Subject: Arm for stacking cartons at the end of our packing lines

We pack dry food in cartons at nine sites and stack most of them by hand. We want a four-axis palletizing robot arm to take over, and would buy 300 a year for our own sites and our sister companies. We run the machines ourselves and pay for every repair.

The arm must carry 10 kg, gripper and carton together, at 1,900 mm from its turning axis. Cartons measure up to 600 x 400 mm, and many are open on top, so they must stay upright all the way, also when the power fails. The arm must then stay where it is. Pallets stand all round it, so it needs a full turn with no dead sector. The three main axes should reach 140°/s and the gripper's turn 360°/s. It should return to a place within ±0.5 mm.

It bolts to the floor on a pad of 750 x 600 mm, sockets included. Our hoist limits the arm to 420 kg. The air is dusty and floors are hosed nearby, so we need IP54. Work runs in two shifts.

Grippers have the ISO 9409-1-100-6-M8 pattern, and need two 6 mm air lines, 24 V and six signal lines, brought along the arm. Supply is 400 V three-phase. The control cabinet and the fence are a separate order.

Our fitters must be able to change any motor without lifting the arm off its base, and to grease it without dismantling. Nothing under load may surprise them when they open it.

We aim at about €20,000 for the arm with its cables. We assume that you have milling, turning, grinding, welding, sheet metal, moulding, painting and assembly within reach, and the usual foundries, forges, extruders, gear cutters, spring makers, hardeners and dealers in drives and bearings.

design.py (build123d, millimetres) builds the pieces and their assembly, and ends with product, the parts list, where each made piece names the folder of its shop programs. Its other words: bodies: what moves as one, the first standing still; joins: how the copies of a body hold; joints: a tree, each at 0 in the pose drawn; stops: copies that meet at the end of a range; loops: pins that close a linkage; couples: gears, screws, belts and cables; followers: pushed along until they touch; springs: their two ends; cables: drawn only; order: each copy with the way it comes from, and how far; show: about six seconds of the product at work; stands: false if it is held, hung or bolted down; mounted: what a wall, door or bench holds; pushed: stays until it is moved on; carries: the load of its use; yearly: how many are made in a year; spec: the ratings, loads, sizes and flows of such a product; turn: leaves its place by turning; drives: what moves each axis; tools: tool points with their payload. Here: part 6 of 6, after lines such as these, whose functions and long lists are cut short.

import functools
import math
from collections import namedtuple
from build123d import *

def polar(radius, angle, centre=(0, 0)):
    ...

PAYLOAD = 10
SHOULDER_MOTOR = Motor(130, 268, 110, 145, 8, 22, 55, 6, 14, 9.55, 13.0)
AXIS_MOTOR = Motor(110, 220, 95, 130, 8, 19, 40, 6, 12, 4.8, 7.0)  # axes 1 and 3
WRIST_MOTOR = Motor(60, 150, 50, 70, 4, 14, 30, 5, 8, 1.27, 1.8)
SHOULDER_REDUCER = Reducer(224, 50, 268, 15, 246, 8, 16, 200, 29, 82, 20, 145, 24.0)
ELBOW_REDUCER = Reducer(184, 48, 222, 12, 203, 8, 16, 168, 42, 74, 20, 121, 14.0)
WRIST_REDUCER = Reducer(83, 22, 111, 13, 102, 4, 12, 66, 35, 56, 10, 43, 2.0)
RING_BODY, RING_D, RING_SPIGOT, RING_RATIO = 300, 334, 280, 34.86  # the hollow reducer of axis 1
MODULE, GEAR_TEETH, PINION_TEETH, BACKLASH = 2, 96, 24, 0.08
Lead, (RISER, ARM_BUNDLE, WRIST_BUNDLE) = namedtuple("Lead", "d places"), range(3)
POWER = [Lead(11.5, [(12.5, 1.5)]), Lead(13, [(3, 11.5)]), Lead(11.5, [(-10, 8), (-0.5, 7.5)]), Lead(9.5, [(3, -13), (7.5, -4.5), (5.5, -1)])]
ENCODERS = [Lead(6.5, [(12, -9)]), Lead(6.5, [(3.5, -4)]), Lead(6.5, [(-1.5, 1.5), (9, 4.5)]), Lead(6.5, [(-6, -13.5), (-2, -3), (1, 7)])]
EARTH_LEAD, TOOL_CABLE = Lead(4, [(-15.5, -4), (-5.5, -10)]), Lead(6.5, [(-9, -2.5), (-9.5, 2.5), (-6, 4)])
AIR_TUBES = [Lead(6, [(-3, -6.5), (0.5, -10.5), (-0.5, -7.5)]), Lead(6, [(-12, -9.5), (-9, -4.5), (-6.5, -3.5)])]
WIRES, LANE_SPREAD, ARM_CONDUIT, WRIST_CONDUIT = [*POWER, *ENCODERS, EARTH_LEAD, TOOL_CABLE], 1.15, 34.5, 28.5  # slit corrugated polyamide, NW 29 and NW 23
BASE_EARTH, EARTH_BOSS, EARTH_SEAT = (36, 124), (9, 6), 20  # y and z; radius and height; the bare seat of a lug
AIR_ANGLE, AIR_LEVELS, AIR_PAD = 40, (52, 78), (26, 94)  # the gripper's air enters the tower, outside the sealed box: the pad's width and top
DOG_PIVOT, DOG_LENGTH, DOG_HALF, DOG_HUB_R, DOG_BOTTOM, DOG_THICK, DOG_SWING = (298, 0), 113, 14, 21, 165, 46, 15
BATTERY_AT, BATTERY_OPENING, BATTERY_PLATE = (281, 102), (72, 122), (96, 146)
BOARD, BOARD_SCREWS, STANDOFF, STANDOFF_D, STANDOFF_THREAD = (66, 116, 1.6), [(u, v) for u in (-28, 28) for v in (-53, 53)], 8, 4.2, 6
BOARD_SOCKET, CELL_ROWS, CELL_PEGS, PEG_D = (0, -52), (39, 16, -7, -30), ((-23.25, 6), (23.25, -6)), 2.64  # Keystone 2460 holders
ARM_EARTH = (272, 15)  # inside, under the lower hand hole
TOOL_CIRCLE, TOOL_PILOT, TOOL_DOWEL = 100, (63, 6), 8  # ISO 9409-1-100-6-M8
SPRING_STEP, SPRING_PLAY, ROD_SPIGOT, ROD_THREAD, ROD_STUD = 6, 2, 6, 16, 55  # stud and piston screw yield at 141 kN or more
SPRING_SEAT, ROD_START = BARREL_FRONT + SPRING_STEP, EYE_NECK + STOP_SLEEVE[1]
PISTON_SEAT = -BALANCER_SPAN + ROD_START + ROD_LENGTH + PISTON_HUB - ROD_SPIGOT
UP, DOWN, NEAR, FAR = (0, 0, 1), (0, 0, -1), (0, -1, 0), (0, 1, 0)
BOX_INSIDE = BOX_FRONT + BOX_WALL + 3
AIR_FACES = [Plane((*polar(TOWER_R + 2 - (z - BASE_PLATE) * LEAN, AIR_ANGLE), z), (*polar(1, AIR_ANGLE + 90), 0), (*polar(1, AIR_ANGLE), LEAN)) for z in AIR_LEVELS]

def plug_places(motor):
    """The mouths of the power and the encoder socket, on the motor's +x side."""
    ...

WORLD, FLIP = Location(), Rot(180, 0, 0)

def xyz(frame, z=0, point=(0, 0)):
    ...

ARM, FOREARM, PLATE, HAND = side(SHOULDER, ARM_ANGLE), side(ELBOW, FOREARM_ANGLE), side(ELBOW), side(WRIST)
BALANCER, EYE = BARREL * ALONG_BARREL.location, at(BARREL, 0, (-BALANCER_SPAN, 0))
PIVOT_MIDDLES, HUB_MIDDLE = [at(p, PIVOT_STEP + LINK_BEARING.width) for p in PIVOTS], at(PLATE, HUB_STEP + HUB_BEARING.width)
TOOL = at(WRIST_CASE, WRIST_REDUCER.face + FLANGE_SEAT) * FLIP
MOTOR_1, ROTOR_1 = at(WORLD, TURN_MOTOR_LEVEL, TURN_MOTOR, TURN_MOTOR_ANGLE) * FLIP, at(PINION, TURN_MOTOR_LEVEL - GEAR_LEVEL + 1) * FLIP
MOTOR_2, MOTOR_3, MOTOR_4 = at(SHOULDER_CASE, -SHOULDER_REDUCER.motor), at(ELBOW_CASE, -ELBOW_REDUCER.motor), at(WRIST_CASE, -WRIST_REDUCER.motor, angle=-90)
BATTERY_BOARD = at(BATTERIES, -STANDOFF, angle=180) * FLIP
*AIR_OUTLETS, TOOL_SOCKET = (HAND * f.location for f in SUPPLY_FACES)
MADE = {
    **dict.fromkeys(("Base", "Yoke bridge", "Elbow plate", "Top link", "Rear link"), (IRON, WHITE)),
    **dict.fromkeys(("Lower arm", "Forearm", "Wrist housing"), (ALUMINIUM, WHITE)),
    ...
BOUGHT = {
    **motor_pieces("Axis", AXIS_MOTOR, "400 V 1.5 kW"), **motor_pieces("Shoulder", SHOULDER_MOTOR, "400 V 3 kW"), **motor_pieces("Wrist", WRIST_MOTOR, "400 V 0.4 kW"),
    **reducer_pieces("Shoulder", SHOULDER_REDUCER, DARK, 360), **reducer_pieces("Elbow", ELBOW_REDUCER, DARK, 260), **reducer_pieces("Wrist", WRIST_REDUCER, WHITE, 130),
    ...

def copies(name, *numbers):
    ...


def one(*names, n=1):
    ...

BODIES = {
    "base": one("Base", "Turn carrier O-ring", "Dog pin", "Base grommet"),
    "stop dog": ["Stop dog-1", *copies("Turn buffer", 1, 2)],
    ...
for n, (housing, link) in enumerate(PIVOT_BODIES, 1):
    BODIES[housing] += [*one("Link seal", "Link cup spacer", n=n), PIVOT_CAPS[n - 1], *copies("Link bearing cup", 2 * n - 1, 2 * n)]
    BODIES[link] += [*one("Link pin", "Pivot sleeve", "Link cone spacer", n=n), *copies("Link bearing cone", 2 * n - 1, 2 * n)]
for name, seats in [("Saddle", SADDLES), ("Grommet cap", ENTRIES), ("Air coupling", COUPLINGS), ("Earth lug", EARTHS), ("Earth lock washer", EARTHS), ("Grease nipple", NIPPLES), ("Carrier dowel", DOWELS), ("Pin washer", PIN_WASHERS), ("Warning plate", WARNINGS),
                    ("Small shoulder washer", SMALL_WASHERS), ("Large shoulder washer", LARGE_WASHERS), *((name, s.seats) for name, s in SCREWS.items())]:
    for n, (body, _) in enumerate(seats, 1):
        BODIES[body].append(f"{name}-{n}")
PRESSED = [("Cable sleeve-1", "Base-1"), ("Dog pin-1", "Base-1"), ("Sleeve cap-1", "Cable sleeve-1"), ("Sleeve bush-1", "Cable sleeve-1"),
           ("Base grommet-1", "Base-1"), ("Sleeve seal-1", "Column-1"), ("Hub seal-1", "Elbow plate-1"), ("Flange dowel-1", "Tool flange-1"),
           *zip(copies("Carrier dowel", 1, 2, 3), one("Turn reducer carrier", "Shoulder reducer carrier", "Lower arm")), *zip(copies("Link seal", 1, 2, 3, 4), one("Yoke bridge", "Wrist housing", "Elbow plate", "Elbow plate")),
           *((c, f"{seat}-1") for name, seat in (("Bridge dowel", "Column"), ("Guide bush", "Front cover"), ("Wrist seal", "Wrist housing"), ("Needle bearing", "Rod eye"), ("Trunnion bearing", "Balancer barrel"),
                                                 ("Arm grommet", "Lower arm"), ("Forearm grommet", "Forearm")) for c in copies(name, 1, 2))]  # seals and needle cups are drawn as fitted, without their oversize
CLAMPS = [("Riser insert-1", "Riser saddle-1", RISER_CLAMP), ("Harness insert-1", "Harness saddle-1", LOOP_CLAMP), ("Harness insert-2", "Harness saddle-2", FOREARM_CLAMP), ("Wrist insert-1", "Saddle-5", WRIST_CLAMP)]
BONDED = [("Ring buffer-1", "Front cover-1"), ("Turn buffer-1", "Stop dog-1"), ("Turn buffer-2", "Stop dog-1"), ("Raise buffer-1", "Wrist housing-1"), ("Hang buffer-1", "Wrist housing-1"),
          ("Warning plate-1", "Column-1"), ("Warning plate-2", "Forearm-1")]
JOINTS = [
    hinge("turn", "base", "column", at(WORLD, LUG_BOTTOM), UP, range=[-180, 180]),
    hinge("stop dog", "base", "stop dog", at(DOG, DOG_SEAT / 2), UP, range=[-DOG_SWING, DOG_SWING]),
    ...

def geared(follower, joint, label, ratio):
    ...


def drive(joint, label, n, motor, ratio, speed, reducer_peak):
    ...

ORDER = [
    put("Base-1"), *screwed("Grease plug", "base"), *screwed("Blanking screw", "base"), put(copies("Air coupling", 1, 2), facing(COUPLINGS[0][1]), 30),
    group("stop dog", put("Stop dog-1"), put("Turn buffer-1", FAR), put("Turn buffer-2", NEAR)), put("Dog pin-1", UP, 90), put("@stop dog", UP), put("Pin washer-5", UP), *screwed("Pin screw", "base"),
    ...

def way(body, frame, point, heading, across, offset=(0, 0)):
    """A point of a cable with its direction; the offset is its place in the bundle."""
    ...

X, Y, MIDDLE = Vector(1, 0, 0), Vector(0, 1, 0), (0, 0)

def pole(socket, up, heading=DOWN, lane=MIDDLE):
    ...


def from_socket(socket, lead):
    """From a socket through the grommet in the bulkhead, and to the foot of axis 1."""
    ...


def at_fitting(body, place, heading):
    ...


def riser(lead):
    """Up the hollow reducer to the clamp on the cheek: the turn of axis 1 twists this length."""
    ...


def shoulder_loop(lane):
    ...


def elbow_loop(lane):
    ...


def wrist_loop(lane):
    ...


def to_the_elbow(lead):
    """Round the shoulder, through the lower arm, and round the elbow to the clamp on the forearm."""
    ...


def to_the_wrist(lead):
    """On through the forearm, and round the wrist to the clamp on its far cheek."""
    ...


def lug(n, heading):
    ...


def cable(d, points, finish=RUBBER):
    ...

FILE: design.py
CABLES = [cable(4, [way("base", BATTERY_BOARD, (*BOARD_SOCKET, BOARD[2] + 7), UP, X), way("base", WORLD, (BATTERY_AT[0], 50, 84), UP, X), pole(1, 14, UP)]),
          cable(EARTH_LEAD.d, [pole(0, 10), way("base", WORLD, (BOX_INSIDE + 22, BASE_EARTH[0] - 12, 90), (-0.6, 1, 0), X), lug(0, -X)], "green plastic"),
          cable(EARTH_LEAD.d, [*from_socket(0, EARTH_LEAD), *riser(EARTH_LEAD), *shoulder_loop(EARTH_LEAD.places[ARM_BUNDLE]), way("lower arm", ARM, (ARM_EARTH[0] - 22, ARM_EARTH[1] - 22, 30), (1, -1, 0), UP), lug(1, -X)], "green plastic"),
          cable(TOOL_CABLE.d, [*from_socket(1, TOOL_CABLE), *to_the_wrist(TOOL_CABLE), at_fitting("wrist", TOOL_SOCKET, UP)]),
          *(cable(tube.d, [at_fitting("base", inlet.location, DOWN), way("base", WORLD, (*polar(50, AIR_ANGLE), 48), (*polar(-1, AIR_ANGLE), 0), Y, tube.places[RISER]), *to_the_wrist(tube), at_fitting("wrist", outlet, UP)], "blue plastic")
            for tube, inlet, outlet in zip(AIR_TUBES, AIR_FACES, AIR_OUTLETS)),
          # the conduits, each captive between a clamp and a cap, and long enough to flex on 3.5 diameters or more
          cable(ARM_CONDUIT, shoulder_loop(MIDDLE)[1:-1], "black plastic"), cable(ARM_CONDUIT, elbow_loop(MIDDLE)[1:-1], "black plastic"), cable(WRIST_CONDUIT, wrist_loop(MIDDLE)[1:-1], "black plastic")]
for kind, leads in enumerate((POWER, ENCODERS)):
    def to_plug(body, frame, motor, *bows):
        x, y, z = plug_places(motor)[kind]
        return [*(way(body, frame, (x + dx, dy, z + dz), heading, (0.1, 1, 0.1)) for (dx, dy, dz), heading in bows), way(body, frame, (x, y, z), -X, Y)]

    over = lambda k: way("column", WORLD, (18, 130, 610), (0.3, 1, 0), DOWN, leads[k].places[RISER])
    routes = [[*riser(leads[0]), over(0), *to_plug("column", MOTOR_1, AXIS_MOTOR, ((50 - 14 * kind, 0, -50 + 12 * kind), UP))],
              [*riser(leads[1]), over(1), *to_plug("column", MOTOR_2, SHOULDER_MOTOR, ((70, 60 - 10 * kind, 40), (-0.3, -1, -0.8)))],
              [*to_the_elbow(leads[2]), *to_plug("forearm", MOTOR_3, AXIS_MOTOR, ((156 + 8 * kind, 30, 62 + 16 * kind), DOWN))],
              [*to_the_wrist(leads[3]), *to_plug("wrist", MOTOR_4, WRIST_MOTOR, ((52, 18, 8), (-0.5, -0.7, -0.5 - 0.4 * kind)))]]
    CABLES += [cable(lead.d, from_socket(kind, lead) + route) for lead, route in zip(leads, routes)]

product = {
    "name": "Four-axis palletizing robot, 1,900 mm reach",
    "yearly": 300,
    "pieces": {**{name: {"folder": name.lower().replace(" ", "_"), "material": material, "finish": finish} for name, (material, finish) in MADE.items()}, **BOUGHT},
    "bodies": BODIES,
    "joins": [*([a, b, "press"] for a, b in PRESSED), *([a, b, "clamp"] for a, b, _ in CLAMPS), *([a, b, "glue"] for a, b in BONDED), ["Gear bearing inner ring-1", "Turn reducer input-1", "glue"],  # retaining compound
              *([c, "Battery cover-1", "crimp"] for c in copies("Standoff", 1, 2, 3, 4))],  # clinched: the sheet flows into an undercut that is not drawn
    "joints": JOINTS,
    "followers": [{"joint": "stop dog", "between": one("Stop dog", "Column"), "pushed": True}],
    "stops": [{"joint": "stop dog", "at": way * DOG_SWING, "between": [f"Turn buffer-{n}", "Base-1"]} for n, way in ((1, -1), (2, 1))],
    "loops": [{"between": ["rear link", "plate"], "at": xyz(PIVOT_MIDDLES[3]), "axis": list(NEAR)},
              {"between": ["top link", "wrist"], "at": xyz(PIVOT_MIDDLES[1]), "axis": list(NEAR)},
              {"between": ["rod", "lower arm"], "at": xyz(EYE), "axis": list(NEAR)}],
    "couples": [geared("centre gear", "turn", "Turn", RING_RATIO), {"follows": "turn rotor", "drive": "centre gear", "ratio": -GEAR_TEETH / PINION_TEETH, "between": one("Pinion", "Centre gear")},
                geared("shoulder rotor", "shoulder", "Shoulder", SHOULDER_REDUCER.ratio), geared("elbow rotor", "elbow", "Elbow", ELBOW_REDUCER.ratio), geared("wrist rotor", "flange", "Wrist", WRIST_REDUCER.ratio)],
    "springs": [{"copy": f"{name} spring-1", "from": ["barrel", xyz(BALANCER, SPRING_SEAT + step)], "to": ["rod", xyz(BALANCER, PISTON_SEAT - step)]} for name, step in (("Outer", 0), ("Inner", SPRING_STEP))],
    "drives": [drive("turn", "Axis", 1, AXIS_MOTOR, RING_RATIO * GEAR_TEETH / PINION_TEETH, 170, 2450), drive("shoulder", "Shoulder", 1, SHOULDER_MOTOR, SHOULDER_REDUCER.ratio, 159, 3920),
               drive("elbow", "Axis", 2, AXIS_MOTOR, ELBOW_REDUCER.ratio, 166, 1960), drive("flange", "Wrist", 1, WRIST_MOTOR, WRIST_REDUCER.ratio, 429, 117)],
    "tools": [{"on": "Tool flange-1", "at": xyz(TOOL), "payload_kg": PAYLOAD}],

    # Rails, all from the cabinet, which is left out; its stop button and contactors cut the drives and the brake rail:
    #   power socket:  400 V three-phase, one servo drive for each motor; 24 V 4 A for the four brakes, one output each; fuses and overload trips in the cabinet
    #   earth:         2.5 mm2 to the screws on base and lower arm, and in each motor's cable to its frame, which bonds column, forearm and wrist on bare faces
    #   signal socket: 5 V 1 A and a serial pair for each encoder; 3.6 V 0.2 mA from the battery board keeps their turn counts, limited to 36 mA in a short
    #   gripper:       24 V 2 A and six signal lines from the signal socket to the M12 socket on the wrist, 8x0.34; two 6 x 4 air tubes, 7 bar, from the couplings on the tower to those on the wrist
    #   motor and brake, peak current, cable:  axis 1, 13 A, 4G1.5 + 2x0.5;  axis 2, 26 A for under a second, two poles a phase, 4G2.5 + 2x0.5;  axis 3, 13 A, 4G1.5 + 2x0.5;  axis 4, 4 A, 4G0.75 + 2x0.34
    #   each encoder: a screened 3x2x0.2 cable; the battery lead is 2x0.34
    "cables": CABLES,
    "order": ORDER,
    "show": [{"move": {"turn": -60, "shoulder": 72, "elbow": 16}, "seconds": 1.3}, {"move": {"shoulder": 42, "elbow": 28}, "seconds": 0.8},
             {"move": {"turn": 120, "flange": 270}, "seconds": 1.5}, {"move": {"shoulder": 96, "elbow": 66}, "seconds": 1},
             {"move": {"turn": 0, "shoulder": 0, "elbow": 0, "flange": 0}, "seconds": 1.4}],
    "carries": [{"on": ["Tool flange-1"], "newtons": 10 * PAYLOAD}],
    "stands": False, "mounted": ["Base-1"],  # eight M12 anchors; it works behind a fence, which guards its links and is left out with the cabinet
    # IP54 holds for motors, plugs, reducers, pivots and the connector box; tower and arms hold only sheathed cables, and drain
    "spec": {"grams": 370000, "volts": 400, "ip": 54, "mates": [["Tool flange-1", f"PCD {TOOL_CIRCLE}"]]}}
